A maker of machine controls needs an industrial servo motor with a holding brake, to be built under contract and sold with its own drives. Its customers build packaging and handling machines. Their axes reverse all day, and a parked axis must stay put when the power goes off. The machines are already drilled and cabled, so flange, shaft end and plugs must fit unchanged. Cables leave forward, sideways or backward, as the machine demands, and the fitter sets this by hand.

The motor works indoors in dry dust, in air of up to 40 °C. The drive stands in a cabinet. It supplies 460 V three-phase, 24 V for the brake and 5 V for feedback, and reads a normally closed over-temperature contact. The firm expects to take 8,000 motors a year.

| Need | Target or limit |
|---|---|
| Output | 1.8 kW at 5000 rpm |
| Torque | 4.18 Nm at stall on 6.1 A; 11.1 Nm peak on 19 A (zero to peak) |
| Rotor inertia with brake | at most 1.8 kg cm² |
| Shaft load | 420 N radial at mid-length of the shaft end; 190 N axial toward the motor |
| Bearing life | 20,000 h at 5000 rpm |
| Brake | holds 4.2 Nm unpowered; releases hot on 24 V less 10 %; play at most 0.75° |
| Feedback | incremental, 2000 lines, index, commutation signals |
| Mounting | IEC 72-1 FF100: 100 mm bolt circle, pilot 80 j6 |
| Shaft end | 16 j6 x 40, 5 mm key, M5 end hole |
| Plugs | M23 x 1: nine-pin power, seventeen-pin feedback |
| Room | body 100 mm square; 150 mm high over the connectors; 220 mm behind the mounting face at any cable direction |
| Mass | at most 6.3 kg |
| Protection | IP50 |
| Factory cost | at most €300 |

The designer's answer:

**What the axis does to the motor**

1. **Load cases.** 1.8 kW at 5000 rpm (524 rad/s) is 3.4 Nm, so stall torque sizes the winding and peak torque the shaft and key. The 420 N acts 20 mm in front of the mounting face. With bearing centres 15 and 140.4 mm behind it, the front bearing carries 420 x 160.4/125.4 = 537 N and the rear one 117 N.

**Torque without inertia**

2. **A long, thin rotor.** It is 38 mm across the magnets and 76.2 mm long. Rated torque needs 4.18/(2π x 0.019² x 0.0762) = 24 kPa of shear at its surface, reasonable for a closed motor. As a solid cylinder at 7.5 g/cm³ it has 1.17 kg cm². A 48 mm rotor of equal torque would be 48 mm long and have 1.87, over the limit before the brake is added.

3. **Eight poles, twelve tooth coils.** End turns stand only 6 mm above the iron; a distributed winding would cross over itself there and lengthen the motor. The field runs at 333 Hz, hence 0.35 mm M270-35A sheets. Cogging repeats every 15°, so three magnet rows set 5° apart cancel its main part. The 24 magnets are bonded to sintered steel cores and banded with aramid. The running gap is 0.55 mm.

4. **Heat goes out through resin and aluminium.** Each coil has 52 turns of 0.71 mm wire. At 6.1 A peak, 4.3 A flows through 0.40 mm²: 11 A/mm². Filled epoxy therefore fills the slots and covers the end turns. The housing is extruded 6063, shrunk over the stator with 0.05 to 0.16 mm of grip. Aluminium grows away by 0.09 mm in 100 K, so resin holds the loosest stators when hot. Iron for housing and ends would add about 1.8 kg and break the mass limit.

**A brake that costs little length**

5. **The rear bearing sits inside the brake.** A brake stacked behind its own bearing wall would add about 16 mm and use up most of the free length. Here the steel magnet body also seats the bearing. The seat is steel, so the floating fit hardly changes with heat. The friction disc's bore passes over the 32 mm bearing, and the rear end comes off without a puller.

6. **Springs hold, current releases.** Twelve springs of 31 N, two faces, friction 0.35 and a mean radius of 27 mm give 7.0 Nm, 1.7 times the rating. The gap is 0.12 mm, set by spacers ground to the measured disc and armature. The coil should still lift the armature over about 0.21 mm at 150 °C on 21.6 V, which leaves about 0.1 mm for wear. Spline and armature notches together give 26 arcminutes of play.

7. **Leads pass the brake in ducts.** Loose wires beside a moving armature would chafe. Two moulded ducts stand in the potting and pass through notches in the brake. One carries the phases; the other, shut at its foot, holds the 155 °C thermal switch. Both end in keyed sockets.

**Bearings and shaft**

8. **A fixed front bearing and a floating rear one.** The front is a 6303, held by a shoulder, a retaining ring and compound. The rear is a 6002 on an 89 N wave spring. At a rating of 13.5 kN the front lasts (13.5/0.537)³ = 15,900 million turns, 53,000 h. The spring takes 89 of the 190 N axial load; the other 101 N crosses the front inner ring's press fit. The rear bearing's seals do not rub, because it lies next to the encoder.

**Feedback that ignores shaft float**

9. **An encoder with its own bearings.** The gap between code disc and receiver is 0.6 mm, while heat and tolerances may shift the shaft 0.5 mm. A disc fixed straight to the shaft would use nearly all of that gap. So disc and optics share two small bearings, and a thin steel flexure keeps the case from turning. Loosening two clips lets the encoder turn for alignment.

**Connectors**

10. **Two swivelling right-angle M23 receptacles.** Each turns 180° outward and, while the other points forward, 28° inward. At worst, turned nearly backward, they reach 196 mm behind the mounting face. Straight ones would fix the cable direction. The earth pin makes first and is wired to a lug inside.

**Where the €300 decides**

11. **Near-net shapes, machined at fits, faces and threads.** At 8,000 a year a €40,000 die adds €5 to each first-year motor, less than milling an end from solid. So both ends and the cover are A380 castings and the housing is an extrusion. Connectors, bearings, magnets, optics, brake coil and inner plugs are bought.

**Making**

- Ends and cover: die cast, drafted and kept to even walls; pilots, faces and seats turned. Encoder case: bored after casting; its mounting ring is only tapped.
- Housing: sawn, bored in one chucking, tapped at both ends.
- Laminations, armature, brake plate, flexure: stamped; the two brake plates ground flat.
- Shaft: turned, seats ground between centres. Brake body and balance rings: turned.
- Rotor cores and brake hub: sintered, bores reamed. Friction disc: pressed, faced, broached.
- Insulators and ducts: moulded in PPS-GF40. Slot liners and ring clips: cut from extrusions.

**Assembly and service**

1. Glue the 218 sheets, insulate and wind them, then shrink on the housing. Set the ducts and pot.
2. Press cores and balance rings on the shaft, bond and band the magnets, and balance the rotor. Then press on brake hub, rear bearing and the front shield with its bearing.
3. Guide the rotor in. Four M4 screws hold each end.
4. Screw the brake to the rear housing and slide both on; the ducts find their notches first.
5. Fit connector bases and wired elbows, and push home the inner plugs.
6. Mount, align and clamp the encoder. Close the cover on its O-ring.

For service, four screws free the cover and expose encoder, plugs and earth lug.

**Check against the brief**

| Target | Verdict |
|---|---|
| 1.8 kW, 5000 rpm | to be tested; housing estimated at 113 °C in 40 °C air |
| 4.18 / 11.1 Nm | to be tested; estimated 4.28 / 11.6 Nm with magnets at 115 °C |
| Inertia | met: about 1.5 of 1.8 kg cm², 1.17 for the magnets' length and some 0.3 for brake hub, disc, balance rings and shaft ends |
| Shaft load | radial met: 32 MPa bending at the shaft's relief groove, 39 MPa with peak torque; tripled for the notch, about 120 MPa against some 300 that 42CrMo4 endures in reversal; axial to be tested, since the loosest front bearing fit has only 1 µm of grip; if it slips, the inner ring must be bonded too |
| Bearing life | met on load: the rear bearing, 5.6 kN against 0.24 kN with its spring, lasts (5.6/0.24)³ = 12,700 million turns, 42,000 h against 20,000; grease life when hot to be tested |
| Brake torque, play | torque met: 7.0 Nm at friction 0.35 against 4.2; play not shown: 26 arcminutes nominal against 45, so splines and notches need tolerances that add less than 19 |
| Hot release | to be tested |
| Feedback | 2000 lines, index and commutation provided; accuracy to be tested |
| Mounting, shaft end, plugs | met: 100 mm bolt circle, pilot 80 j6; 16 j6 x 40, 5 mm key, M5; M23 x 1, 9 and 17 pins, their order to be checked against the machines' cables |
| Room | met by the motor alone: body 89.7 of 100 mm, height 132 of 150, 196 of 220 behind the face; the 24 mm left is too short for a cable's plug turned backward, so the buyer must say whether the 220 includes it |
| Mass | met: 5.6 of 6.3 kg |
| IP50 | to be tested |
| €300 | not costed; quotes and labour must be added up before release |

The housing is too hot to touch, and its warning labels stop no burn. The motor's manual must therefore require the machine builder to guard it wherever hands can reach, with free air round it. That guard is part of the machine; the motor comes without one. Whether machines already built can take it is still to be asked of the buyer.

Weak spots still open:
- The encoder room may reach 116 °C, close to the 125 °C limit of its parts. Measure it at full output; if it runs hotter, they need a higher grade.
- Brake spacers must be matched to each motor, and the lining has only 0.1 mm to wear; how many emergency stops that allows is to be worked out.
- There is no shaft seal, though the hub has room for one; it goes in if the motor fails IP50.

design.py (build123d, millimetres) builds the pieces and their assembly, and ends with product, the parts list, where each made piece names the folder of its shop programs. Its other words: bodies: what moves as one, the first standing still; joins: how the copies of a body hold; joints: a tree, each at 0 in the pose drawn; after: joints that move first; holds_by: the pair that keeps a setting, or hand, or load; stops: copies that meet at the end of a range; springs: their two ends; cables: drawn only; order: each copy with the way it comes from, and how far; show: about six seconds of the product at work; stands: false if it is held, hung or bolted down; mounted: what a wall, door or bench holds; in_place: wound, tied or threaded where it sits; yearly: how many are made in a year; spec: the ratings, loads, sizes and flows of such a product; drives: what moves each axis; tools: tool points with their payload; tolerances: datums, sizes and fits that matter, by piece. Part 1 of 3:

FILE: design.py
"""Low-inertia AC servo motor: 100 mm bolt circle, 1.8 kW at 5000 rpm, holding brake, 2000-line encoder, two M23 connectors.

Every piece on the shaft's axis has its z along that axis, away from the load, and its y up.
A name that ends in _AT is a depth behind the mounting face.
"""

import functools
import math

from build123d import *


# ---------------------------------------------------------------- fits and stock
STOCK = 0.5  # on cast faces that are machined
LEAD = 0.5  # lead-in chamfers
SLIP, PRESS, BEARING_GRIP = 0.04, 0.03, 0.01  # on the diameter, all on the inner piece
SHRINK = 0.1  # stator in aluminium, which grows away from steel by 1.1 um a mm in 100 K
SEAT_GRIP = 0.03  # the front bearing is shrunk in with retaining compound, which bears 3 MPa at 100 K and stops creep and end float
CORD, GLAND_W, GLAND_DEPTH = 1.5, 2, 1.2  # O-rings, squeezed 19 %
PITCH = {2: 0.4, 3: 0.5, 4: 0.7, 5: 0.8, 6: 1}
CLEAR = {2: 2.2, 3: 3.4, 4: 4.5}
DRILL_POINT = 140
DIE_R = 0.3  # on the outer corners of sintered pieces

# ---------------------------------------------------------------- front shield: flange IEC 72-1 FF100, pilot 80 j6
FLANGE, FLANGE_T, FLANGE_R = 89.4, 9.9, 7
AXIS_Z = FLANGE / 2
BOLT_CIRCLE, BOLT_HOLE = 100, 7
PILOT_D, PILOT_BORE, PILOT_H = 80, 71, 2.7
HUB_D, HUB_PROUD, HUB_END, HUB_LIP_D = 53, 2, 24, 42
RIB_W, POCKET_DEPTH, SHIELD_WALL = 21, 12, 3  # four ribs on the diagonals, cored from behind
MARK_D, MARK_CIRCLE, MARK_SPREAD = 4.5, 62, 10  # ejector marks on the ribs
RIB_STEP_D, RIB_STEP_H = 56.6, 0.6  # a low step where each rib meets the hub
NOTCH_DEPTH, NOTCH_R, NOTCH_FROM, NOTCH_TO = 6.4, 4, 13.5, 29
TIE_NEAR, TIE_FAR, TIE_L = 23, 40, 16  # M4 screws from both ends into the housing
FRONT_TIES = [(TIE_NEAR, TIE_FAR), (TIE_FAR, -TIE_NEAR), (-TIE_NEAR, -TIE_FAR), (-TIE_FAR, TIE_NEAR)]
REAR_TIES = [(TIE_FAR, TIE_NEAR), (TIE_NEAR, -TIE_FAR), (-TIE_NEAR, -TIE_FAR), (-TIE_FAR, TIE_NEAR)]
SPIGOT_L, FRONT_REGISTER = 5, 79
CORE_OUT, CORE_OUT_ANGLE = 6.4, 32  # blind pockets that thin out the castings' heavy places
CORE_SLOT_R, CORE_SLOT_W, CORE_SLOT_L, CORE_SLOT_FROM, CORE_SLOT_SPAN = 41.4, 2.3, 6, -16, 65  # behind the flange
FRONT_BEARING, FRONT_BEARING_AT = (17, 47, 14), 8  # 6303; room for a 17 x 47 x 7 shaft seal in front of it
BORE_CLIP_T, BORE_GROOVE_D, BORE_GROOVE_W = 1.75, 49.5, 1.85  # DIN 472

# ---------------------------------------------------------------- housing
BODY, BODY_L = 89, 125
CHANNEL, CHANNEL_R, LIP_R = 28, 7.5, 1.2  # corner channels that clear the mounting bolts
FLUTE_FROM, FLUTE_ROOT, FLUTE_TO, FLUTE_DEPTH = 10, 18, 19.2, 2.8  # two in each side
EXTRUDED_BORE = 77.6
TIE_RELIEF, TIE_THREAD = 4, 15  # depths from the end face; the thread begins below a clearance bore, so each screw stretches over 7 or more
LABEL_T = 0.1
WARNING_LABEL, WARNING_AT = (36, 19), 109
RATING_LABEL, RATING_AT = (75, 46), 82  # on the underside

# ---------------------------------------------------------------- stator: 12 slots, 52 turns a tooth, four coils in series a phase, star
# Needle wound with 0.71 wire (0.79 over enamel), in five nested layers beside the needle's lane.
# A phase has 2.4 ohm hot; in air of 40 C the housing reaches 106 C at stall and 113 C at full output.
STATOR_D, STATOR_BORE, SLOTS = 80, 39.6, 12
LAYER_T, LAYERS, STACK_AT = 0.35, 218, 30
STACK_L = LAYER_T * LAYERS
STACK_END_AT = STACK_AT + STACK_L
TOOTH_W, TOOTH_TIP, SLOT_FLOOR, SLOT_MOUTH = 5.4, 21.8, 35.8, 3.2
SLOT_ANGLE = 180 / SLOTS
LINER_R, LINER_FROM = 0.3, 20  # the liner wraps round both shoes and down the mouth, 3 mm of creepage under the resin
LINER_T = 0.5
NEEDLE_LANE = SLOT_MOUTH - 2 * LINER_T
END_PLATE_T, END_WALL_T, END_WALL_H, END_PLATE_D = 1.2, 1.2, 4.8, 77.6
INNER_CHEEK_H, OUTER_CHEEK_W = 3.5, 4.6  # they hold the end turns on each tooth
COIL_FROM, COIL_TO = 22.7, 34.2
COIL_CORE_W = TOOTH_W + 2 * LINER_T
COIL_BUILD = (COIL_TO * math.sin(math.radians(SLOT_ANGLE)) - NEEDLE_LANE / 2) / math.cos(math.radians(SLOT_ANGLE)) - COIL_CORE_W / 2
COIL_H = END_PLATE_T + COIL_BUILD
LINK_D, LINK_R, LINK_LOW, LINK_HIGH, LINK_SPREAD, LINK_RAMP = 1.1, 36.4, 1.8, 5.3, 6, 9  # sleeved crossovers in the insulator's trough
POTTING_FRONT, POTTING_REAR, POTTING_RELIEF, POTTING_RELIEF_R = 7, 9.5, 1.5, 28  # relieved for the hub and the brake's screws

# ---------------------------------------------------------------- lead ducts and inner plugs: they carry the stator's leads past the brake
DUCT_R, DUCT_W, DUCT_T, DUCT_WALL, DUCT_CORNER, DUCT_DRAFT = 34, 11.4, 4.8, 0.9, 1.4, 0.5
PHASE_ANGLE, SWITCH_ANGLE = 30, 150  # the thermal switch lies on a coil at the star point
PHASE_H, DUCT_GATE_H = 7.2, 3  # the outer phases' ends cross the coils and enter their duct from the sides
SWITCH = (2.4, 8.6, 4)  # shut in the foot of its own duct
WAY_PITCH, SOCKET_TAIL, DUCT_SOCKET_L, BRAKE_SOCKET_L, PLUG_NOSE, PLUG_BACK = 3, 3.5, 12, 6, 5, 4.5
DUCT_AT = STACK_END_AT + COIL_H

# ---------------------------------------------------------------- rotor: 8 poles, three rows set 5 degrees apart against cogging
POLES, ROWS, ROW_L, SKEW = 8, 3, 25.4, 5
ROTOR_D, MAGNET_W, MAGNET_T, BAND_T = 38, 10.8, 4, 0.25
CORE_BORE, CORE_D = 20, 34  # ribs 1.1 high stand between the magnets
SKEW_PIN, SKEW_PIN_L, SKEW_PIN_R, SKEW_PIN_ANGLE = 2.5, 8, 12.8, 25  # each core is pinned half a turn and SKEW on from the last
ROW_TURN = 180 + SKEW
BALANCE_D, BALANCE_T = CORE_D, 2.5

# ---------------------------------------------------------------- rear housing
REAR_AT, REAR_L, REAR_FLANGE, REAR_DRAFT = FLANGE_T + BODY_L, 34.5, 3, 0.8
DECK, DECK_W, DRUM_D, WING_TOP, WING_LOW, EAR_R, FOOT_W, BLEND_R = 45, 72.6, 83, 16.5, 27.5, 4.6, 33, 2
RUN_OUT = 32  # the flutes fade along the wings
REAR_ROOM, WALL_FROM, WALL_T, WALL_HOLE = 75, 10, 5, 28  # the wall that carries brake and encoder
REAR_BEARING, WAVE_H = (15, 32, 9), 2  # 6002, floating in the brake's steel body; it passes through the friction disc
WINDOW_R, WINDOW_FROM, WINDOW_TO = 22, 16, 80  # ways for plugs and leads under each connector
CONNECTOR_X, CONNECTOR_FROM = 20, 19
DECK_HOLE, DECK_THREAD = 19.2, 5.3
EARTH_R, EARTH_ANGLE = 29, 285
PRY_X, PRY_W, PRY_IN, PRY_DEPTH = 34.5, 6, 2.5, 1.2  # a notch under each wing takes a blade to lift the cover
FRONT_CORE_OUTS = [(31, 34, 6.4, 12.5), (23.5, 39.5, 6.4, 8), (14, 41.2, 4.6, 7.5), (38.5, -22, 6.4, 24)]  # x, y, diameter, depth
BACK_CORE_OUT, BACK_CORE_OUT_L = 4.4, 7
BACK_CORE_OUTS = [(31.5, 29, BACK_CORE_OUT_L), (22, 38, 5.2), (40, -16, BACK_CORE_OUT_L)]  # x, y, depth
REAR_BEARING_AT = REAR_AT + WALL_FROM - REAR_BEARING[2]
CONNECTOR_AT = REAR_AT + CONNECTOR_FROM

# ---------------------------------------------------------------- cover
COVER_AT, COVER_T, COVER_TOP = REAR_AT + REAR_L, 2, 42
COVER_PILOT, COVER_PILOT_L, COVER_WALL = 76, 7.2, 2.2
TROUGH_MOUTH, TROUGH_D, DOME_FOOT, DOME_D, DOME_H, DOME_R = 75.4, 70.4, 60.4, 58, 9.6, 10
COVER_SCREWS = [(29.5, 36), (39.5, -22.2), (-39.5, -22.2), (-29.5, 36)]
COVER_HOLE, COVER_CORE, COVER_CORE_L = 3.8, 2.8, 8.2  # for thread-forming screws

# ---------------------------------------------------------------- brake: 12 springs x 31 N x 2 faces x 0.35 x 27 mm = 7 Nm, 1.7 times the rated torque
# The coil gives 523 ampere-turns cold, 338 at 120 C on 21.6 V and 312 at 150 C; these lift the armature over 0.23 and 0.21.
# The spacers are ground to the measured disc and armature for a new gap of 0.11 to 0.13, so 0.1 of lining may wear away.
BRAKE_D, BRAKE_L, BRAKE_CIRCLE, BRAKE_THREAD = 73, 18.5, 66.4, 7
BRAKE_PILOT, BRAKE_PILOT_L, FUNNEL_D, FUNNEL_L = 36, 1.8, 34.4, 6  # the funnel leads the rear bearing into its seat
POLE_IN, POLE_OUT, COIL_DEPTH, LEAD_HOLE, LEAD_ANGLE = 45, 59.4, BRAKE_L - SOCKET_TAIL, 7, 64
DUCT_PLAY, DUCT_NOTCH_R = 0.6, 2  # body, armature and plate are notched for both ducts
AIR_GAP, ARMATURE_T, PLATE_T, PLATE_BORE = 0.12, 3.8, 2.8, 37.5
DISC_T, DISC_D, LINING_BORE, DISC_WEB = 3.2, 60, 48, 2.6
SPACER_D, SPACER_BORE, SPACER_L, NOTCH_W = 5.5, 3.2, DISC_T + ARMATURE_T + AIR_GAP, 5.6
SPRING_D, SPRING_WIRE, SPRING_COILS, SPRING_FREE, SPRING_HOLE, SPRING_SPREAD = 4.7, 0.9, 12, 18.7, 5, 9
SPRING_L = COIL_DEPTH + AIR_GAP
SPRING_ANGLES, SPACER_ANGLES = [a + side * SPRING_SPREAD for a in range(0, 360, 60) for side in (-1, 1)], range(90, 360, 120)
SPLINES, SPLINE_ROOT, SPLINE_TIP, SPLINE_W, SPLINE_ENTRY, BRAKE_HUB_L = 12, 33, 36.5, 4, 0.4, 12
SPLINE_PLAY = 0.04  # a flank; with the armature's notches the braked shaft has 26 arcminutes of backlash
BRAKE_AT = REAR_AT + WALL_FROM - BRAKE_L
ARMATURE_AT = BRAKE_AT - AIR_GAP - ARMATURE_T
DISC_AT = ARMATURE_AT - DISC_T
BRAKE_PLATE_AT = DISC_AT - PLATE_T
COIL_R = (POLE_IN + POLE_OUT) / 4

# ---------------------------------------------------------------- encoder
ENCODER_D, RING_T, RING_BORE, RING_PILOT_L, PAD_D, PAD_H = 46, 3, 24.6, 1.5, 5.4, 1.2
FLEXURE_W, FLEXURE_EYE, FLEXURE_T, FLEXURE_CIRCLE, ACCESS_HOLE = 1, 5, 0.2, 35, 6  # four slender arcs: 0.03 off centre costs 10 N
CASE_PAD_H = 3  # the case may move 1.2 along the shaft; heat and tolerances take 0.5
CASE_WALL, CASE_H, CASE_BOSS_D, CASE_LIP = 2, 9.6, 23, 1
ENCODER_BEARING, ENCODER_BEARING_FROM = (10, 19, 5), -5.5  # two 6800
PRELOAD_GAP = 0.5  # between the two, so that their inner rings can be drawn together
ENCODER_PAIR_L = 2 * ENCODER_BEARING[2] + PRELOAD_GAP
QUILL_COLLAR, QUILL_FLANGE, QUILL_FLANGE_T = 12, 20, 1.5
CODE_DISC_D, CODE_DISC_T, TRACK_R, OPTIC_ANGLE = 34, 1, 14.6, 240
CENTRING_PLAY = 0.1  # room to bring the disc's track within 0.005 of the bearings' axis before its glue sets
EMITTER_D, EMITTER_RIM, EMITTER_H, EMITTER_PITCH, EMITTER_HOLE = 4.7, 5.3, 4, 2.54, 3.8  # TO-46
EMITTER_SEAT, EMITTER_SINK = 5.35, 0.5
DOWEL_D, DOWEL_L, DOWEL_IN, DOWEL_HOLE, DOWEL_ANGLES = 2, 6, 4, 2.05, (100, 280)  # they set the board and its receiver on the case
BOARD_T, BOARD_BORE, BOARD_CIRCLE, BOARD_ANGLES = 1.6, 14, 40.6, range(75, 360, 120)
SOCKET_R, SOCKET_ANGLE, SOCKET_WAYS, LAMP_PAD_R, LAMP_PAD_OFFSET = 16, 135, 12, 19.5, 2
CLIP_R, CLIP_W, CLIP_T, CLIP_TOE, CLIP_FRONT, CLIP_HEEL, CLIP_RELIEF = 27, 10, 2.5, 5.5, 3.6, 4.5, 0.5
RING_AT = REAR_AT + WALL_FROM + WALL_T
FLEXURE_AT = RING_AT + RING_T + PAD_H
CASE_AT = FLEXURE_AT + FLEXURE_T + CASE_PAD_H
BOARD_AT = CASE_AT + CASE_H
QUILL_AT = RING_AT - 2
QUILL_SEAT = CASE_AT + ENCODER_BEARING_FROM + ENCODER_PAIR_L - QUILL_AT
DISC_SEAT = QUILL_SEAT + LEAD + QUILL_FLANGE_T
QUILL_L = DISC_SEAT + CODE_DISC_T + 0.6
DUCT_L = RING_AT - DUCT_SOCKET_L - DUCT_AT

# ---------------------------------------------------------------- shaft: end IEC 72-1 16 j6 x 40, key DIN 6885 5 x 5, end hole M5
SHAFT_D, SHAFT_OUT, END_THREAD, END_SINK = 16, 40, 12.5, 6.4
KEY, KEY_L, KEYWAY_DEPTH, KEY_CUTTER, HUB_KEY_L = 5, 25, 3, 25, 10
COLLAR_D, FREE_D, HUB_SEAT, STUB_D, STUB_THREAD = 23, 19, 17, 6, 10.5
RELIEF_W, RELIEF_DEPTH = 1.5, 0.3  # beside ground shoulders
SUPPORT_D, SUPPORT_T = 21, 1.5  # DIN 988, widens the rear bearing's shoulder
KEYWAY_W = KEY - PRESS  # P9
WASHER_T, NUT_T, NUT_METAL = 1.6, 7, 5.2  # ISO 7089 and ISO 7040, M6
COLLAR_AT, CORE_SEAT_AT = FRONT_BEARING_AT + FRONT_BEARING[2], STACK_AT - BALANCE_T
FREE_AT = STACK_AT + ROWS * ROW_L + BALANCE_T + 1
SUPPORT_AT = REAR_BEARING_AT - SUPPORT_T
HUB_AT = ARMATURE_AT + 1.5 - BRAKE_HUB_L
SHAFT_END_AT = QUILL_AT + QUILL_L + WASHER_T + NUT_T + 1

# ---------------------------------------------------------------- connectors: M23 x 1 receptacles for threaded and quick-lock plugs
BASE_W, BASE_T, BASE_H, BASE_PITCH, BASE_SEAL = 29, 5.5, 13, 23.4, 20.5
ELBOW_D, ELBOW_H, ELBOW_BORE, ELBOW_STEP, NOSE_D, NOSE_END, CROWN_R = 28, 28.5, 21, 14.5, 26.6, 22.5, 2
BASE_BORE, SWIVEL_FOOT, SWIVEL_SEAL_Z, SWIVEL_RING_Z, STOP_R, STOP_D, STOP_ANGLE, STOP_ARC = 17, 4, 10, 6, 12.2, 1.8, 45, 20
SWIVEL_RANGE = [-27.7, 180]  # each is sold for 180 degrees either way; turned inward, its barrel meets the other's first
SWIVEL_RING_GAP, SWIVEL_FUNNEL = 4, 0.7  # the base's funnel shuts the ring into the elbow's deep groove
BARREL_D, BARREL_END, BARREL_BORE, THREAD_FROM, THREAD_DEPTH, THREAD_BREAK = 23, 40.8, 19, 26.5, 0.5, 24
THREAD_RIPPLE = 0.4
INSERT_FROM, INSERT_L, PIN_FROM, PIN_L = 16, 12, 19, 18  # each crimp lies 3 deep in a chamber of its own
PIN_CIRCLE, EARTH_LEADS = 11, 2  # 3 mm of air round each phase pin; the earth pin makes first
EARTH_CLIP_T, EARTH_CLIP_L = 0.4, 6  # it joins the earth pin to the shell
BUNDLE_D, GATHER, HARNESS_TIE_Z = 6.8, 0.45, 1  # the leads are drawn together and tied below the swivel


def polar(radius, angle):
    return radius * math.cos(math.radians(angle)), radius * math.sin(math.radians(angle))


def turned_by(point, angle):
    c, s = polar(1, angle)
    return point[0] * c - point[1] * s, point[0] * s + point[1] * c


def lean(length, angle):
    return length * math.tan(math.radians(angle))


EARTH_PIN_ANGLE = 186
EARTH_PIN = polar(PIN_CIRCLE / 2, EARTH_PIN_ANGLE)
POWER_PINS = dict(zip("CBA", (polar(PIN_CIRCLE / 2, EARTH_PIN_ANGLE + 56 * k) for k in (1, 2, 3))))
BRAKE_PINS = dict(zip("EFGHL", [*(polar(PIN_CIRCLE / 2, 135 - 30 * k) for k in range(4)), (0, 0)]))
FEEDBACK_PINS = dict(enumerate([*(polar(6.4, 90 + 360 / 11 * k) for k in range(11)), *(polar(3.2, 90 + 72 * k) for k in range(5)), (0, 0)], 1))
BASE_SCREWS = [(x * BASE_PITCH / 2, y * BASE_PITCH / 2) for x, y in ((1, 1), (1, -1), (-1, -1), (-1, 1))]
BOTTOM, TOP = (Align.CENTER, Align.CENTER, Align.MIN), (Align.CENTER, Align.CENTER, Align.MAX)


# ================================================================ sketches and features that several pieces share
def outline(points, plane=Plane.XY):
    """A closed outline through (x, y) or (x, y, corner radius)."""
    with BuildSketch(plane) as sketch:
        Polygon(*[p[:2] for p in points], align=None)
        for x, y, radius in (p for p in points if len(p) == 3):
            fillet(sketch.vertices().sort_by_distance((x, y, 0))[0], radius)
    return sketch.sketch


def section(points):
    """Half a section through the axis, from (radius, z)."""
    return outline(points, Plane.XZ)


def annulus(outer, inner, z=0):
    with BuildSketch(Plane.XY.offset(z)) as sketch:
        Circle(outer / 2)
        Circle(inner / 2, mode=Mode.SUBTRACT)
    return sketch.sketch


def drill_depth(d, thread):
    return thread + 2 * PITCH[d]


def drilled(d, depth):
    """A blind hole along -z, with the drill's point."""
    return section([(0, 0), (d / 2, 0), (d / 2, -depth), (0, -depth - lean(d / 2, 90 - DRILL_POINT / 2))])


def tapped(d, thread):
    """A blind tapped hole along -z."""
    with BuildPart() as hole:
        revolve(drilled(d - PITCH[d], drill_depth(d, thread)), Axis.Z)
        Cylinder(d / 2, thread, align=TOP)
    return hole.part


def spigot(d, root, way, length=SPIGOT_L):
    """From the tip of a spigot to its root: lead-in and diameter."""
    r, tip = (d - SLIP) / 2, root + way * length
    return [(r - LEAD, tip), (r, tip - way * LEAD), (r, root)]


def gland(d, root, way):
    """Root radius and flanks of a spigot's O-ring groove."""
    return d / 2 - GLAND_DEPTH, *sorted((root + way * 1.5, root + way * (1.5 + GLAND_W)))


def groove(radius, z0, z1, to):
    return section([(radius, z0), (to, z0), (to, z1), (radius, z1)])


def ring(outer, inner, length):
    with BuildPart() as part:
        extrude(annulus(outer, inner), length)
    return part.part


# ================================================================ front shield
SHIELD_FRONT = [(PILOT_D / 2 - LEAD, -PILOT_H), (PILOT_D / 2, LEAD - PILOT_H), (PILOT_D / 2, 0)]
SHIELD_BACK, SHIELD_GLAND = spigot(FRONT_REGISTER, FLANGE_T, 1), gland(FRONT_REGISTER, FLANGE_T, 1)
FRONT_SEAT_R = (FRONT_BEARING[1] - SEAT_GRIP) / 2
SHIELD_BORE = [(FRONT_SEAT_R + LEAD, -HUB_PROUD), (FRONT_SEAT_R, LEAD - HUB_PROUD), (FRONT_SEAT_R, COLLAR_AT), (HUB_LIP_D / 2, COLLAR_AT), (HUB_LIP_D / 2, HUB_END)]
SWING = FLANGE * 0.7  # radius that clears the corners of every casting


def between_rings(z, bar, mode, grow=0):
    """The room between hub and pilot, beside or on two diagonal bars."""
    with BuildSketch() as bars:
        for angle in (45, 135):
            Rectangle(FLANGE, bar, rotation=angle)
    with BuildSketch(Plane.XY.offset(z)) as sketch:
        add(annulus(PILOT_BORE - 0.6, HUB_D + 0.6 + grow))
        add(bars.sketch, mode=mode)
        fillet(sketch.vertices(), 1.5)
    return sketch.sketch


@functools.cache
def front_shield_casting():
    back, web, seat = FLANGE_T + STOCK, POCKET_DEPTH + SHIELD_WALL + STOCK, FRONT_BEARING[1] / 2 - STOCK
    near, far, step = TIE_NEAR + NOTCH_R, TIE_FAR - NOTCH_R, -STOCK - RIB_STEP_H
    with BuildPart() as part:
        with BuildSketch(Plane.XY.offset(back)):
            RectangleRounded(FLANGE, FLANGE, FLANGE_R)
        extrude(amount=-back - STOCK, taper=1)
        revolve(section([(PILOT_BORE / 2, -STOCK), (PILOT_BORE / 2 + 0.2, -PILOT_H), (PILOT_D / 2 + STOCK, -PILOT_H), (PILOT_D / 2 + STOCK + 0.1, -STOCK)]), Axis.Z)
        revolve(section([(0, -HUB_PROUD), (HUB_D / 2 - 0.2, -HUB_PROUD), (HUB_D / 2, -STOCK), (HUB_D / 2, back), (FRONT_REGISTER / 2 + STOCK + 0.2, back), (FRONT_REGISTER / 2 + STOCK, web),
                         (HUB_D / 2 + 0.8, web, 0.8), (HUB_D / 2 + 0.5, HUB_END, 1), (0, HUB_END)]), Axis.Z)
        revolve(section([(0, -HUB_PROUD), (seat + 0.2, -HUB_PROUD), (seat - 0.3, COLLAR_AT - STOCK), (HUB_LIP_D / 2 - STOCK, COLLAR_AT - STOCK), (HUB_LIP_D / 2 - STOCK - 0.1, HUB_END), (0, HUB_END)]), Axis.Z, mode=Mode.SUBTRACT)
        revolve(section([(HUB_D / 2 - 1, -STOCK), (HUB_D / 2 - 1, step), (RIB_STEP_D / 2 - 0.2, step), (RIB_STEP_D / 2, -STOCK)]), Axis.Z)
        extrude(between_rings(step, RIB_W, Mode.SUBTRACT), POCKET_DEPTH - step, dir=(0, 0, 1), taper=3, mode=Mode.SUBTRACT)
        extrude(between_rings(web, RIB_W - 2 * SHIELD_WALL, Mode.INTERSECT, 3), -(web - SHIELD_WALL + STOCK), taper=3, mode=Mode.SUBTRACT)
        with BuildSketch(Plane.XY.offset(-STOCK)):
            with Locations(*[polar(MARK_CIRCLE / 2, a + side * MARK_SPREAD) for a in range(45, 360, 90) for side in (1, -1)]):
                Circle(MARK_D / 2)
        extrude(amount=0.2, mode=Mode.SUBTRACT)
        notch = outline([(NOTCH_FROM - 1.5, FLANGE / 2 + 2), (TIE_NEAR - 2.2, far, NOTCH_R - 0.2), (near, far, NOTCH_R - 0.2), (NOTCH_TO, FLANGE / 2 + 2)], Plane.XY.offset(NOTCH_DEPTH))
        for angle in range(0, 360, 90):
            extrude(Rot(Z=angle) * notch, -NOTCH_DEPTH - STOCK, taper=-2, mode=Mode.SUBTRACT)
        with BuildSketch(Plane.XY.offset(back)):
            with PolarLocations(0, 4):
                SlotArc(CenterArc((0, 0), CORE_SLOT_R, CORE_SLOT_FROM, CORE_SLOT_SPAN, mode=Mode.PRIVATE), CORE_SLOT_W)
        extrude(amount=-CORE_SLOT_L, taper=2.5, mode=Mode.SUBTRACT)
        with Locations((0, 0, back)), PolarLocations(CORE_SLOT_R + CORE_OUT / 2 - 0.2, 4, CORE_OUT_ANGLE):
            Cone(CORE_OUT / 2 - 0.4, CORE_OUT / 2, CORE_SLOT_L, align=TOP, mode=Mode.SUBTRACT)
        with Locations((0, 0, back)), PolarLocations(BOLT_CIRCLE / 2, 4, 45):
            Cone(BOLT_HOLE / 2 - 0.9, BOLT_HOLE / 2 - 0.3, back + STOCK, align=TOP, mode=Mode.SUBTRACT)
            Cone(BOLT_HOLE / 2 - LEAD, BOLT_HOLE / 2 + LEAD + STOCK, 2 * LEAD + STOCK, align=TOP, mode=Mode.SUBTRACT)
    return part.part


def make_front_shield():
    with BuildPart() as part:
        add(front_shield_casting())
        revolve(section([*SHIELD_FRONT, (SWING, 0), (SWING, -PILOT_H)]), Axis.Z, mode=Mode.SUBTRACT)
        revolve(section([(PILOT_BORE / 2, FLANGE_T + SPIGOT_L), *SHIELD_BACK, (SWING, FLANGE_T), (SWING, HUB_END), (PILOT_BORE / 2, HUB_END)]), Axis.Z, mode=Mode.SUBTRACT)
        revolve(groove(*SHIELD_GLAND, SWING), Axis.Z, mode=Mode.SUBTRACT)
        revolve(section([(0, -HUB_PROUD), *SHIELD_BORE, (0, HUB_END)]), Axis.Z, mode=Mode.SUBTRACT)
        revolve(groove(BORE_GROOVE_D / 2, FRONT_BEARING_AT - BORE_GROOVE_W, FRONT_BEARING_AT, 0), Axis.Z, mode=Mode.SUBTRACT)
        with PolarLocations(BOLT_CIRCLE / 2, 4, 45):
            Hole(BOLT_HOLE / 2)
            Cone(BOLT_HOLE / 2 + LEAD, BOLT_HOLE / 2, LEAD, align=BOTTOM, mode=Mode.SUBTRACT)
        with Locations(*FRONT_TIES):
            Hole(CLEAR[4] / 2)
    return part.part


# ================================================================ housing
STATOR_SEAT = STACK_AT - FLANGE_T
HOUSING_BORE = [(STATOR_D / 2 + LEAD, BODY_L), (STATOR_D / 2, BODY_L - 2 * LEAD), (STATOR_D / 2, STATOR_SEAT), (FRONT_REGISTER / 2, STATOR_SEAT), (FRONT_REGISTER / 2, 2 * LEAD), (FRONT_REGISTER / 2 + LEAD, 0)]


def flute(side, up, fade=0):
    """One flute's section; fade shrinks it to a point on the side face."""
    tip = (BODY / 2 - 0.2, (FLUTE_FROM + FLUTE_TO) / 2)
    corners = [(BODY / 2 + FLUTE_DEPTH, 2 * FLUTE_FROM - FLUTE_ROOT), (BODY / 2 - FLUTE_DEPTH, FLUTE_ROOT), (BODY / 2 + FLUTE_DEPTH, 2 * FLUTE_TO - FLUTE_ROOT)]
    return [(side * (x + (tip[0] - x) * fade), up * (y + (tip[1] - y) * fade)) for x, y in corners][:: side * up]


def body_outline():
    with BuildSketch() as sketch:
        Rectangle(BODY, BODY)
        with GridLocations(2 * CHANNEL + BODY, 2 * CHANNEL + BODY, 2, 2):
            RectangleRounded(BODY, BODY, CHANNEL_R, mode=Mode.SUBTRACT)
        fillet([v for v in sketch.vertices() if max(abs(v.X), abs(v.Y)) > BODY / 2 - 0.01], LIP_R)
    return sketch.sketch


def housing_profile():
    with BuildSketch() as sketch:
        add(body_outline())
        for side in (1, -1):
            for up in (1, -1):
                Polygon(*flute(side, up), align=None, mode=Mode.SUBTRACT)
        fillet([v for v in sketch.vertices() if abs(v.Y) < FLUTE_TO + 0.01], 0.4)
        Circle(EXTRUDED_BORE / 2, mode=Mode.SUBTRACT)
    return sketch.sketch


def make_housing():
    with BuildPart() as part:
        extrude(housing_profile(), BODY_L)
        revolve(section([(0, BODY_L), *HOUSING_BORE, (0, 0)]), Axis.Z, mode=Mode.SUBTRACT)
        relief = revolve(drilled(CLEAR[4], TIE_RELIEF), Axis.Z, mode=Mode.PRIVATE)
        with Locations(*[Location((x, y, 0), (180, 0, 0)) for x, y in FRONT_TIES], *[Location((x, y, BODY_L)) for x, y in REAR_TIES]):
            add(relief, mode=Mode.SUBTRACT)
            add(tapped(4, TIE_THREAD), mode=Mode.SUBTRACT)
    return part.part


def label(size):
    with BuildPart() as part:
        with BuildSketch():
            RectangleRounded(*size, 2)
        extrude(amount=LABEL_T)
    return part.part


def make_warning_label():
    return label(WARNING_LABEL)


def make_rating_label():
    return label(RATING_LABEL)


# ================================================================ rear housing
WALL_TO, REAR_FLOOR = WALL_FROM + WALL_T, WALL_FROM + WAVE_H
REAR_SPIGOT, REAR_GLAND = spigot(STATOR_D, 0, -1), gland(STATOR_D, 0, -1)
REAR_BORE = [(BRAKE_PILOT / 2 + 0.3, WALL_FROM), (BRAKE_PILOT / 2, WALL_FROM + 0.3), (BRAKE_PILOT / 2, REAR_FLOOR), (WALL_HOLE / 2, REAR_FLOOR), (WALL_HOLE / 2, WALL_TO + STOCK)]
COVER_SEAT = [(COVER_PILOT / 2 + LEAD, REAR_L), (COVER_PILOT / 2, REAR_L - 2 * LEAD), (COVER_PILOT / 2, REAR_L - COVER_PILOT_L - 1), (REAR_ROOM / 2 - 1, REAR_L - COVER_PILOT_L - 1)]
BRAKE_SEAT_D = BRAKE_D + 0.8
DECK_SCREWS = [(side * CONNECTOR_X + x, CONNECTOR_FROM + y) for side in (-1, 1) for x, y in BASE_SCREWS]
WALL_THREADS = [(CLIP_R, 0, 3), (-CLIP_R, 0, 3), (*polar(EARTH_R, EARTH_ANGLE), 4)]


def rear_outline(top, inset=0, z=0):
    """Deck block, two wings and a foot round the drum; the corners stay free for the screws."""
    with BuildSketch(Plane.XY.offset(z)) as sketch:
        Circle(DRUM_D / 2 - inset)
        Rectangle(DECK_W - 2 * inset, top, align=(Align.CENTER, Align.MIN))
        with Locations((0, (WING_TOP - WING_LOW) / 2)):
            Rectangle(BODY - 2 * inset, WING_TOP + WING_LOW - 2 * inset)
        Rectangle(FOOT_W - 2 * inset, BODY / 2 - inset, align=(Align.CENTER, Align.MAX))
        corners = [v for v in sketch.vertices() if v.Y > 0 or v.Y < -WING_LOW - 1]
        fillet([v for v in sketch.vertices() if -WING_LOW - 1 < v.Y < -1], EAR_R)
        fillet([sketch.vertices().sort_by_distance(v)[0] for v in corners], BLEND_R)
    return sketch.sketch


def rear_room():
    """What the two cores form, before the wall is put in."""
    r = REAR_ROOM / 2
    return section([(0, -SPIGOT_L - STOCK), (r, -SPIGOT_L - STOCK), (r - 0.3, WALL_FROM - STOCK), (r + 0.15, REAR_L + STOCK), (0, REAR_L + STOCK)])


def lead_windows():
    with BuildSketch(Plane.XY.offset(WALL_TO + STOCK)) as sketch:
        for start in (WINDOW_FROM, 180 - WINDOW_TO):
            Polygon((0, 0), polar(SWING, start), polar(SWING, start + WINDOW_TO - WINDOW_FROM), align=None)
        Circle(WINDOW_R, mode=Mode.SUBTRACT)
        fillet([v for v in sketch.vertices() if math.hypot(v.X, v.Y) < WINDOW_R + 1], 2)
    return sketch.sketch


def deck_cores():
    with BuildPart() as part:
        with Locations(Plane.XZ.offset(-DECK - 2)), Locations((-CONNECTOR_X, CONNECTOR_FROM), (CONNECTOR_X, CONNECTOR_FROM)):
            Cone(DECK_HOLE / 2, DECK_HOLE / 2 - 0.7, DECK - WINDOW_R, align=BOTTOM)
    return part.part


def core_pin(d, depth):
    """A drafted pin along z, its tip rounded."""
    with BuildPart() as part:
        revolve(section([(0, 0), (d / 2, 0), (d / 2 - lean(depth, 2.5), depth, 0.8), (0, depth)]), Axis.Z)
    return part.part


def rear_wall():
    seat, pad = BRAKE_PILOT / 2 - STOCK, ENCODER_D / 2 + 0.5
    with BuildPart() as wall:
        revolve(section([(seat + 0.1, WALL_FROM - STOCK), (REAR_ROOM / 2 + 1, WALL_FROM - STOCK), (REAR_ROOM / 2 + 1, WALL_TO), (pad, WALL_TO), (pad - STOCK, WALL_TO + STOCK),
                         (WALL_HOLE / 2 - STOCK - 0.1, WALL_TO + STOCK), (WALL_HOLE / 2 - STOCK, REAR_FLOOR - STOCK), (seat - 0.1, REAR_FLOOR - STOCK)]), Axis.Z)
        extrude(lead_windows(), -WALL_T - 2 * STOCK, taper=2, mode=Mode.SUBTRACT)
    return wall.part


@functools.cache
def rear_housing_casting():
    with BuildPart() as part:
        root = rear_outline(DECK + 1.5 * STOCK, z=REAR_FLANGE)
        extrude(root, REAR_L + STOCK - REAR_FLANGE, taper=REAR_DRAFT)
        with BuildSketch(Plane.XY.offset(-STOCK)):
            add(body_outline())
            add(rear_outline(DECK + 1.5 * STOCK))
        extrude(amount=REAR_FLANGE + STOCK)
        with Locations((0, 0, -STOCK)):
            Cone(STATOR_D / 2 + STOCK, STATOR_D / 2 + STOCK + 0.15, SPIGOT_L, align=TOP)
        for side in (1, -1):
            for up in (1, -1):
                loft([outline(flute(side, up), Plane.XY.offset(-STOCK)), outline(flute(side, up, 0.98), Plane.XY.offset(RUN_OUT + 2))], ruled=True, mode=Mode.SUBTRACT)
        revolve(rear_room(), Axis.Z, mode=Mode.SUBTRACT)
        add(rear_wall())
        add(deck_cores(), mode=Mode.SUBTRACT)
        for x, y, d, depth in FRONT_CORE_OUTS:
            with Locations((x, y, -STOCK), (-x, y, -STOCK)):
                add(core_pin(d, depth), mode=Mode.SUBTRACT)
        for x, y, depth in BACK_CORE_OUTS:
            with Locations((x, y, REAR_L + STOCK), (-x, y, REAR_L + STOCK)):
                add(core_pin(BACK_CORE_OUT, depth), rotation=(180, 0, 0), mode=Mode.SUBTRACT)
        with Locations(*[(x, y, REAR_L + STOCK) for x, y in COVER_SCREWS]):
            Cone(COVER_CORE / 2 - 0.45, COVER_CORE / 2 - 0.1, BACK_CORE_OUT_L, align=TOP, mode=Mode.SUBTRACT)
        with BuildSketch(Plane.XY.offset(REAR_L + STOCK)):
            with Locations((PRY_X, -WING_LOW), (-PRY_X, -WING_LOW)):
                RectangleRounded(PRY_W, 2 * PRY_IN, 0.8)
        extrude(amount=-PRY_DEPTH - STOCK, taper=5, mode=Mode.SUBTRACT)
    return part.part


def make_rear_housing():
    with BuildPart() as part:
        add(rear_housing_casting())
        revolve(section([(0, -SPIGOT_L), *REAR_SPIGOT, (SWING, 0), (SWING, -2 * SPIGOT_L), (0, -2 * SPIGOT_L)]), Axis.Z, mode=Mode.SUBTRACT)
        revolve(groove(*REAR_GLAND, SWING), Axis.Z, mode=Mode.SUBTRACT)
        revolve(section([(0, 0), (BRAKE_SEAT_D / 2, 0), (BRAKE_SEAT_D / 2, WALL_FROM), *REAR_BORE, (0, WALL_TO + STOCK)]), Axis.Z, mode=Mode.SUBTRACT)
        revolve(section([(SWING, REAR_L + 1), (SWING, REAR_L), *COVER_SEAT, (ENCODER_D / 2 + 1, COVER_SEAT[-1][1]), (ENCODER_D / 2 + 1, WALL_TO), (0, WALL_TO), (0, REAR_L + 1)]), Axis.Z, mode=Mode.SUBTRACT)
        with Locations((0, DECK, 0)):
            Box(BODY, 5, 3 * REAR_L, align=(Align.CENTER, Align.MIN, Align.CENTER), mode=Mode.SUBTRACT)
        with Locations(*[Location((x, DECK, z), (-90, 0, 0)) for x, z in DECK_SCREWS]):
            add(tapped(3, DECK_THREAD), mode=Mode.SUBTRACT)
        with Locations(*REAR_TIES):
            Hole(CLEAR[4] / 2, REAR_FLANGE + 1)
        with Locations(*[(*polar(BRAKE_CIRCLE / 2, a), WALL_TO) for a in SPACER_ANGLES]):
            Hole(CLEAR[3] / 2, WALL_T + 1)
        for x, y, d in WALL_THREADS:
            with Locations((x, y, WALL_TO)):
                Hole(d / 2, WALL_T + 1)
        core_hole = revolve(drilled(COVER_CORE, COVER_CORE_L), Axis.Z, mode=Mode.PRIVATE)
        with Locations(*[(x, y, REAR_L) for x, y in COVER_SCREWS]):
            add(core_hole, mode=Mode.SUBTRACT)
    return part.part


# ================================================================ cover
COVER_SPIGOT, COVER_GLAND = spigot(COVER_PILOT, 0, -1, COVER_PILOT_L), gland(COVER_PILOT, -1.5, -1)


@functools.cache
def cover_casting():
    floor, rim = COVER_WALL - COVER_PILOT_L, COVER_PILOT / 2 + STOCK
    with BuildPart() as part:
        extrude(rear_outline(COVER_TOP, lean(REAR_L - REAR_FLANGE, REAR_DRAFT), -STOCK), COVER_T + STOCK, taper=3)
        fillet(part.faces().sort_by(Axis.Z)[-1].edges(), 0.8)
        Cylinder(TROUGH_MOUTH / 2, 3 * COVER_T, mode=Mode.SUBTRACT)
        revolve(section([(0, DOME_H), (0, DOME_H - COVER_WALL), (DOME_D / 2 - COVER_WALL + 0.2, DOME_H - COVER_WALL, DOME_R - COVER_WALL), (DOME_FOOT / 2 - COVER_WALL + 0.2, -COVER_PILOT_L, 2),
                         (rim - 0.2, -COVER_PILOT_L), (rim, -STOCK), (rim, COVER_T), (TROUGH_MOUTH / 2, COVER_T), (TROUGH_D / 2, 0), (TROUGH_D / 2 - 0.5, floor, 1), (DOME_FOOT / 2, floor, 1), (DOME_D / 2, DOME_H, DOME_R)]), Axis.Z)
    return part.part


def make_cover():
    with BuildPart() as part:
        add(cover_casting())
        revolve(section([*COVER_SPIGOT, (SWING, 0), (SWING, -COVER_PILOT_L)]), Axis.Z, mode=Mode.SUBTRACT)
        revolve(groove(*COVER_GLAND, SWING), Axis.Z, mode=Mode.SUBTRACT)
        with Locations(*COVER_SCREWS):
            Hole(COVER_HOLE / 2)
    return part.part


# ================================================================ stator
def slot_corners(inset=0, start=STATOR_BORE / 2 - 1):
    """One slot about +x, from its mouth in the bore; inset gives the inside of its liner."""
    sin, cos = math.sin(math.radians(SLOT_ANGLE)), math.cos(math.radians(SLOT_ANGLE))
    mouth, shoe, flank, floor, hollow = SLOT_MOUTH / 2 - inset, TOOTH_TIP + inset, TOOTH_W / 2 + inset, SLOT_FLOOR - inset, LINER_R + LINER_T - inset
    low = [(start, -mouth), ((shoe - mouth * sin) / cos, -mouth, LINER_R + inset), (*turned_by((shoe, flank), -SLOT_ANGLE), hollow), (floor, (flank - floor * sin) / cos, hollow)]
    return low + [(x, -y, *r) for x, y, *r in reversed(low)]


def slotted(outer, bore, z=0):
    with BuildSketch(Plane.XY.offset(z)) as sketch:
        add(annulus(outer, bore))
        slot = outline(slot_corners())
        with PolarLocations(0, SLOTS, SLOT_ANGLE):
            add(slot, mode=Mode.SUBTRACT)
    return sketch.sketch


def make_lamination():
    with BuildPart() as part:
        extrude(slotted(STATOR_D + SHRINK, STATOR_BORE), LAYER_T)
    return part.part


@functools.cache
def make_end_insulator():
    bore = STATOR_BORE + 1
    with BuildPart() as part:
        extrude(slotted(END_PLATE_D, bore), END_PLATE_T)
        extrude(annulus(END_PLATE_D - 0.4, END_PLATE_D - 0.4 - 2 * END_WALL_T, END_PLATE_T), END_WALL_H, taper=1)
        for radius, width, height in ((bore / 2 + 0.2, TOOTH_W + 1, INNER_CHEEK_H), (COIL_TO + 0.1, OUTER_CHEEK_W, END_WALL_H)):
            with BuildSketch(Plane.XY.offset(END_PLATE_T)):
                with PolarLocations(radius + END_WALL_T / 2, SLOTS):
                    Rectangle(END_WALL_T, width)
            extrude(amount=height, taper=1)
    return part.part


LINER_L = STACK_L + 2 * END_PLATE_T


def liner_profile():
    return outline(slot_corners(0, LINER_FROM) + slot_corners(LINER_T, LINER_FROM)[::-1])


def make_slot_liner():
    """Lines the slot on +x."""
    with BuildPart() as part:
        extrude(liner_profile(), LINER_L, dir=(0, 0, 1))
    return part.part


@functools.cache
def make_coil():
    """Wound round the tooth on +x; the stack begins at z = 0."""
    with BuildPart() as part:
        with BuildSketch(Plane.YZ.offset(COIL_TO)):
            with Locations((0, STACK_L / 2)):
                RectangleRounded(COIL_CORE_W + 2 * COIL_BUILD, LINER_L + 2 * COIL_BUILD, COIL_BUILD + 1)
        extrude(amount=COIL_FROM - COIL_TO, taper=SLOT_ANGLE)
        with Locations((0, 0, STACK_L / 2)):
            Box(STATOR_D, COIL_CORE_W, LINER_L, mode=Mode.SUBTRACT)
    return part.part


def duct_body(inset=0, floor=0):
    """The outside of a duct, or the room in it; it narrows toward its foot at z = 0."""
    with BuildPart() as part:
        with BuildSketch(Plane.XY.offset(DUCT_L)):
            RectangleRounded(DUCT_T - 2 * inset, DUCT_W - 2 * inset, DUCT_CORNER - inset)
        extrude(amount=floor - DUCT_L, taper=DUCT_DRAFT)
    return part.part


@functools.cache
def make_phase_duct():
    with BuildPart() as part:
        add(duct_body())
        add(duct_body(DUCT_WALL), mode=Mode.SUBTRACT)
        with BuildSketch():
            Rectangle(DUCT_T - 2 * DUCT_WALL - 0.6, 2 * DUCT_W)
        extrude(amount=DUCT_GATE_H, taper=3, mode=Mode.SUBTRACT)
    return part.part


def make_switch_duct():
    """Shut at its foot: an unbroken wall parts the switch and its leads from the winding."""
    with BuildPart() as part:
        add(duct_body())
        add(duct_body(DUCT_WALL, DUCT_WALL), mode=Mode.SUBTRACT)
    return part.part


def make_thermal_switch():
    with BuildPart() as part:
        Box(*SWITCH, align=BOTTOM)
        with Locations((0, WAY_PITCH, SWITCH[2]), (0, -WAY_PITCH, SWITCH[2])):
            Cylinder(0.4, 1, align=BOTTOM)
    return part.part


def make_potting():
    """Cast under vacuum round a mandrel: it fills the slots and covers the end turns, crossovers, star point and the ducts' feet."""
    bore, low = STATOR_BORE / 2 + 0.1, POTTING_RELIEF - POTTING_FRONT
    with BuildPart() as part:
        revolve(section([(bore, -END_PLATE_T), (FRONT_REGISTER / 2, -END_PLATE_T), (FRONT_REGISTER / 2, -POTTING_FRONT), (POTTING_RELIEF_R + POTTING_RELIEF, -POTTING_FRONT), (POTTING_RELIEF_R, low), (bore, low)]), Axis.Z)
        extrude(annulus(STATOR_D, 2 * bore, STACK_L + END_PLATE_T), POTTING_REAR - END_PLATE_T)
        with Locations(*[(*polar(BRAKE_CIRCLE / 2, a), STACK_L + POTTING_REAR) for a in SPACER_ANGLES]):
            Hole(4, POTTING_RELIEF)
        web = extrude(outline(slot_corners(LINER_T, LINER_FROM), Plane.XY.offset(-END_PLATE_T)), LINER_L, dir=(0, 0, 1), mode=Mode.PRIVATE)
        with PolarLocations(0, SLOTS, SLOT_ANGLE):
            add(web)
        with PolarLocations(0, SLOTS):
            add(make_coil(), mode=Mode.SUBTRACT)
        with Locations(Rot(X=180), Pos(Z=STACK_L)):
            add(make_end_insulator(), mode=Mode.SUBTRACT)
        for angle, foot in ((PHASE_ANGLE, make_phase_duct()), (SWITCH_ANGLE, duct_body())):
            with Locations(Rot(Z=angle) * Pos(DUCT_R, 0, STACK_L + COIL_H)):
                add(foot, mode=Mode.SUBTRACT)
    return part.part


# ================================================================ inner plugs: the ways lie along y
def plug_width(ways):
    return DUCT_W - (3 - ways) * WAY_PITCH


def plug_nose(ways, key, z):
    """One corner is cut off; key says which, so that no plug fits another's socket."""
    x, y = DUCT_T / 2 - DUCT_WALL, key * (plug_width(ways) / 2 - DUCT_WALL)
    return outline([(-x, -y), (x, -y), (x, y - key), (x - 1, y), (-x, y)], Plane.XY.offset(z))


def inner_socket(ways, key, length):
    """Its shoulder is z = 0, its tail below."""
    with BuildPart() as part:
        with BuildSketch():
            RectangleRounded(DUCT_T, plug_width(ways), DUCT_CORNER)
        extrude(amount=length)
        chamfer(part.faces().sort_by(Axis.Z)[-1].edges(), 0.4)
        with BuildSketch():
            RectangleRounded(DUCT_T - 2 * DUCT_WALL - 0.1, plug_width(ways) - 2 * DUCT_WALL - 0.1, 1)
        extrude(amount=-SOCKET_TAIL)
        extrude(plug_nose(ways, key, length), PLUG_NOSE + 0.2, dir=(0, 0, -1), mode=Mode.SUBTRACT)
        with Locations((0, 0, -SOCKET_TAIL)), GridLocations(1, WAY_PITCH, 1, ways):
            Cylinder(LINK_D / 2, 2, align=BOTTOM, mode=Mode.SUBTRACT)
    return part.part


def inner_plug(ways, key):
    """Its shoulder is z = 0, its nose below."""
    with BuildPart() as part:
        extrude(plug_nose(ways, key, 0), PLUG_NOSE, dir=(0, 0, -1))
        chamfer(part.faces().sort_by(Axis.Z)[0].edges(), 0.4)
        with BuildSketch():
            RectangleRounded(DUCT_T, plug_width(ways), DUCT_CORNER)
        extrude(amount=PLUG_BACK)
    return part.part

# ================================================================ rotor
SHAFT_STEPS = [  # diameter, from, to
    (SHAFT_D, -SHAFT_OUT, 0),
    (FRONT_BEARING[0] + BEARING_GRIP, 0, COLLAR_AT),
    (COLLAR_D, COLLAR_AT, CORE_SEAT_AT),
    (CORE_BORE + PRESS, CORE_SEAT_AT, FREE_AT),
    (FREE_D, FREE_AT, HUB_AT),
    (HUB_SEAT + PRESS, HUB_AT, HUB_AT + BRAKE_HUB_L),
    (HUB_SEAT - 0.1, HUB_AT + BRAKE_HUB_L, SUPPORT_AT),
    (REAR_BEARING[0] + BEARING_GRIP, SUPPORT_AT, QUILL_AT),
    (STUB_D - SLIP / 2, QUILL_AT, SHAFT_END_AT),
]
SHAFT_GROOVES = [  # root diameter, from, width
    (FRONT_BEARING[0] - 2 * RELIEF_DEPTH, COLLAR_AT - RELIEF_W, RELIEF_W),
    (CORE_BORE - 2 * RELIEF_DEPTH, CORE_SEAT_AT, RELIEF_W / 1.5),
    (HUB_SEAT - 2 * RELIEF_DEPTH, HUB_AT + BRAKE_HUB_L - 0.3, RELIEF_W),
    (REAR_BEARING[0] - 2 * RELIEF_DEPTH, SUPPORT_AT, RELIEF_W / 1.5),
]
HUB_KEY_AT, KEY_TURN = HUB_AT + BRAKE_HUB_L / 2, -90


def shaft_line(steps=SHAFT_STEPS):
    """The turned outline from the output end; each step has its lead-in on the side away from the collar."""
    line = []
    for k, (d, z0, z1) in enumerate(steps):
        lead = 2 * LEAD if k == 0 else 0.3 if d > STUB_D and z0 != CORE_SEAT_AT else LEAD if d < STUB_D else 0.4
        line += [(d / 2 - lead, z0), (d / 2, z0 + lead)] if z0 <= 0 else [(d / 2, z0)]
        line += [(d / 2, z1 - lead), (d / 2 - lead, z1)] if z0 >= CORE_SEAT_AT else [(d / 2, z1)]
    return line


def make_shaft():
    floor = SHAFT_D / 2 - KEYWAY_DEPTH
    with BuildPart() as part:
        revolve(section([(0, -SHAFT_OUT), *shaft_line(), (0, SHAFT_END_AT)]), Axis.Z)
        for d, z, width in SHAFT_GROOVES:
            revolve(groove(d / 2, z, z + width, COLLAR_D), Axis.Z, mode=Mode.SUBTRACT)
        with Locations(Location((0, 0, -SHAFT_OUT), (180, 0, 0))):
            add(tapped(5, END_THREAD), mode=Mode.SUBTRACT)
            Cone(0, END_SINK / 2, lean(END_SINK / 2, 60), align=TOP, mode=Mode.SUBTRACT)
        with BuildSketch(Plane.YZ):
            with Locations((floor + KEY_CUTTER / 2, -SHAFT_OUT)):
                SlotCenterToCenter(2 * KEY_L, KEY_CUTTER, rotation=90)
        extrude(amount=KEYWAY_W / 2, both=True, mode=Mode.SUBTRACT)
        with BuildSketch(Plane.XZ.offset(KEYWAY_DEPTH - HUB_SEAT / 2)):
            with Locations((0, HUB_KEY_AT)):
                SlotOverall(HUB_KEY_L, KEY, rotation=90)
        extrude(amount=-KEY, mode=Mode.SUBTRACT)
    return part.part


def make_key():
    with BuildPart() as part:
        Box(KEY, KEY, KEY_L, align=(Align.CENTER, Align.MIN, Align.MIN))
        chamfer(part.edges().filter_by(Axis.Z), 0.25)
    return part.part


def make_hub_key():
    with BuildPart() as part:
        with BuildSketch(Plane.XZ):
            SlotOverall(HUB_KEY_L, KEY, rotation=90)
        extrude(amount=-KEY)
    return part.part


def core_outline():
    with BuildSketch() as sketch:
        Circle(CORE_D / 2)
        with PolarLocations(ROTOR_D / 2, POLES):
            Rectangle(2 * MAGNET_T, MAGNET_W + 0.1, mode=Mode.SUBTRACT)
        fillet([v for v in sketch.vertices() if math.hypot(v.X, v.Y) > CORE_D / 2 - 0.01], DIE_R)
    return sketch.sketch


def chamfered_bore(d, length, lead=LEAD):
    """A bore with a lead-in at z = 0."""
    return [(d / 2 + lead, 0), (d / 2, lead), (d / 2, length)]


SKEW_HOLES = [polar(SKEW_PIN_R, a) for a in (SKEW_PIN_ANGLE, SKEW_PIN_ANGLE - ROW_TURN)]


def make_skew_pin():
    with BuildPart() as part:
        extrude(annulus(SKEW_PIN, SKEW_PIN - 1), SKEW_PIN_L / 2, both=True)
    return part.part


def make_rotor_core():
    with BuildPart() as part:
        extrude(core_outline(), ROW_L)
        with Locations(*SKEW_HOLES):
            Hole(SKEW_PIN / 2)
        revolve(section([(0, 0), *chamfered_bore(CORE_BORE, ROW_L), (0, ROW_L)]), Axis.Z, mode=Mode.SUBTRACT)
    return part.part


def make_magnet():
    with BuildPart() as part:
        with BuildSketch():
            Circle(ROTOR_D / 2)
            with Locations((ROTOR_D / 2, 0)):
                Rectangle(2 * MAGNET_T, MAGNET_W, mode=Mode.INTERSECT)
        extrude(amount=ROW_L)
    return part.part


def make_rotor_band():
    return ring(ROTOR_D + 2 * BAND_T, ROTOR_D, ROWS * ROW_L)


def make_balance_ring():
    with BuildPart() as part:
        revolve(section([(BALANCE_D / 2, BALANCE_T), (BALANCE_D / 2, 0.3), (BALANCE_D / 2 - 0.3, 0), *chamfered_bore(CORE_BORE, BALANCE_T, 0.3)]), Axis.Z)
    return part.part


# ================================================================ brake
REAR_SEAT_R = (REAR_BEARING[1] + SLIP / 2) / 2
BRAKE_END = BRAKE_L + BRAKE_PILOT_L
BRAKE_BACK = [(BRAKE_PILOT / 2 - 0.3, BRAKE_END), ((BRAKE_PILOT - SLIP / 2) / 2, BRAKE_END - 0.3), ((BRAKE_PILOT - SLIP / 2) / 2, BRAKE_L), (BRAKE_D / 2 - 0.3, BRAKE_L), (BRAKE_D / 2, BRAKE_L - 0.3)]
BRAKE_FUNNEL = [(FUNNEL_D / 2, 0), (REAR_SEAT_R, FUNNEL_L)]
DUCT_NOTCH_FLOOR, DUCT_NOTCH_HALF, DUCT_ANGLES = DUCT_R - DUCT_T / 2 - DUCT_PLAY, DUCT_W / 2 + DUCT_PLAY, (PHASE_ANGLE, SWITCH_ANGLE)


def duct_notch(angle):
    corners = [(DUCT_NOTCH_FLOOR, DUCT_NOTCH_HALF, DUCT_NOTCH_R), (DUCT_NOTCH_FLOOR, -DUCT_NOTCH_HALF, DUCT_NOTCH_R), (BRAKE_D / 2 + 1, -DUCT_NOTCH_HALF), (BRAKE_D / 2 + 1, DUCT_NOTCH_HALF)]
    return [(*turned_by(p, angle), *p[2:]) for p in corners]


def brake_outline(bore):
    with BuildSketch() as sketch:
        add(annulus(BRAKE_D, bore))
        for angle in DUCT_ANGLES:
            add(outline(duct_notch(angle)), mode=Mode.SUBTRACT)
    return sketch.sketch


def make_brake_body():
    """Magnet, and steel seat of the rear bearing."""
    r = BRAKE_D / 2
    with BuildPart() as part:
        revolve(section([*BRAKE_FUNNEL, (REAR_SEAT_R, BRAKE_END), *BRAKE_BACK, (r, 0.3), (r - 0.3, 0)]), Axis.Z)
        extrude(annulus(POLE_OUT, POLE_IN), COIL_DEPTH, mode=Mode.SUBTRACT)
        for angle in DUCT_ANGLES:
            extrude(outline(duct_notch(angle)), BRAKE_L, dir=(0, 0, 1), mode=Mode.SUBTRACT)
        with Locations(*[polar(BRAKE_CIRCLE / 2, a) for a in SPRING_ANGLES]):
            Hole(SPRING_HOLE / 2, COIL_DEPTH)
        with Locations(*[Location((*polar(BRAKE_CIRCLE / 2, a), z), (turn, 0, 0)) for a in SPACER_ANGLES for z, turn in ((0, 180), (BRAKE_L, 0))]):
            add(tapped(3, BRAKE_THREAD), mode=Mode.SUBTRACT)
        with Locations(polar(COIL_R, LEAD_ANGLE)):
            Hole(LEAD_HOLE / 2)
    return part.part


def make_brake_coil():
    with BuildPart() as part:
        extrude(annulus(POLE_OUT - 0.2, POLE_IN + 0.2, 0.3), COIL_DEPTH - 0.3)
        with Locations(*[(*turned_by((COIL_R, side * WAY_PITCH / 2), LEAD_ANGLE), COIL_DEPTH) for side in (1, -1)]):
            Cylinder(0.5, 2, align=BOTTOM)
    return part.part


def make_armature():
    with BuildPart() as part:
        with BuildSketch():
            add(brake_outline(PLATE_BORE))
            with PolarLocations(BRAKE_CIRCLE / 2 + SPACER_D, 3, SPACER_ANGLES[0]):
                SlotCenterToCenter(2 * SPACER_D, NOTCH_W, mode=Mode.SUBTRACT)
        extrude(amount=ARMATURE_T)
    return part.part


def make_brake_plate():
    with BuildPart() as part:
        extrude(brake_outline(PLATE_BORE), PLATE_T)
        with PolarLocations(BRAKE_CIRCLE / 2, 3, SPACER_ANGLES[0]):
            Hole(CLEAR[3] / 2)
    return part.part


def spline_outline(play=0, z=0, corner=()):
    root, tip, half = SPLINE_ROOT / 2 + play, SPLINE_TIP / 2 + play, SPLINE_W / 2 + play
    tooth = [(root, -half - 0.2), (tip, 0.2 - half, *corner), (tip, half - 0.2, *corner), (root, half + 0.2)]
    return outline([(*turned_by(p, 360 / SPLINES * k), *p[2:]) for k in range(SPLINES) for p in tooth], Plane.XY.offset(z))


def hub_outline():
    return spline_outline(corner=[DIE_R])


def friction_disc(stock, play):
    """stock: on each rubbing face, which is faced because the disc's thickness sets the air gap. The splines are chamfered on both sides."""
    with BuildPart() as part:
        extrude(annulus(DISC_D, LINING_BORE, -stock), DISC_T + 2 * stock)
        with Locations((0, 0, DISC_T / 2)):
            Cylinder(LINING_BORE / 2, DISC_WEB)
        extrude(spline_outline(play), DISC_T, mode=Mode.SUBTRACT)
        for way in (1, -1):
            face = (DISC_T - way * DISC_WEB) / 2
            loft([spline_outline(SPLINE_PLAY + SPLINE_ENTRY, face), spline_outline(play, face + way * (SPLINE_ENTRY + SPLINE_PLAY - play))], ruled=True, mode=Mode.SUBTRACT)
    return part.part


def make_friction_disc():
    return friction_disc(0, SPLINE_PLAY)


def hub_bore(d=HUB_SEAT):
    with BuildSketch() as sketch:
        Circle(d / 2)
        Rectangle(KEY + 0.03, HUB_SEAT / 2 + 2.3, align=(Align.CENTER, Align.MIN))  # keyway DIN 6885
    return sketch.sketch


SPLINE_LEAD = [(SPLINE_TIP / 2 - 2 * LEAD, BRAKE_HUB_L), (SPLINE_TIP / 2 + LEAD, BRAKE_HUB_L - 3 * LEAD)]  # leads the disc on
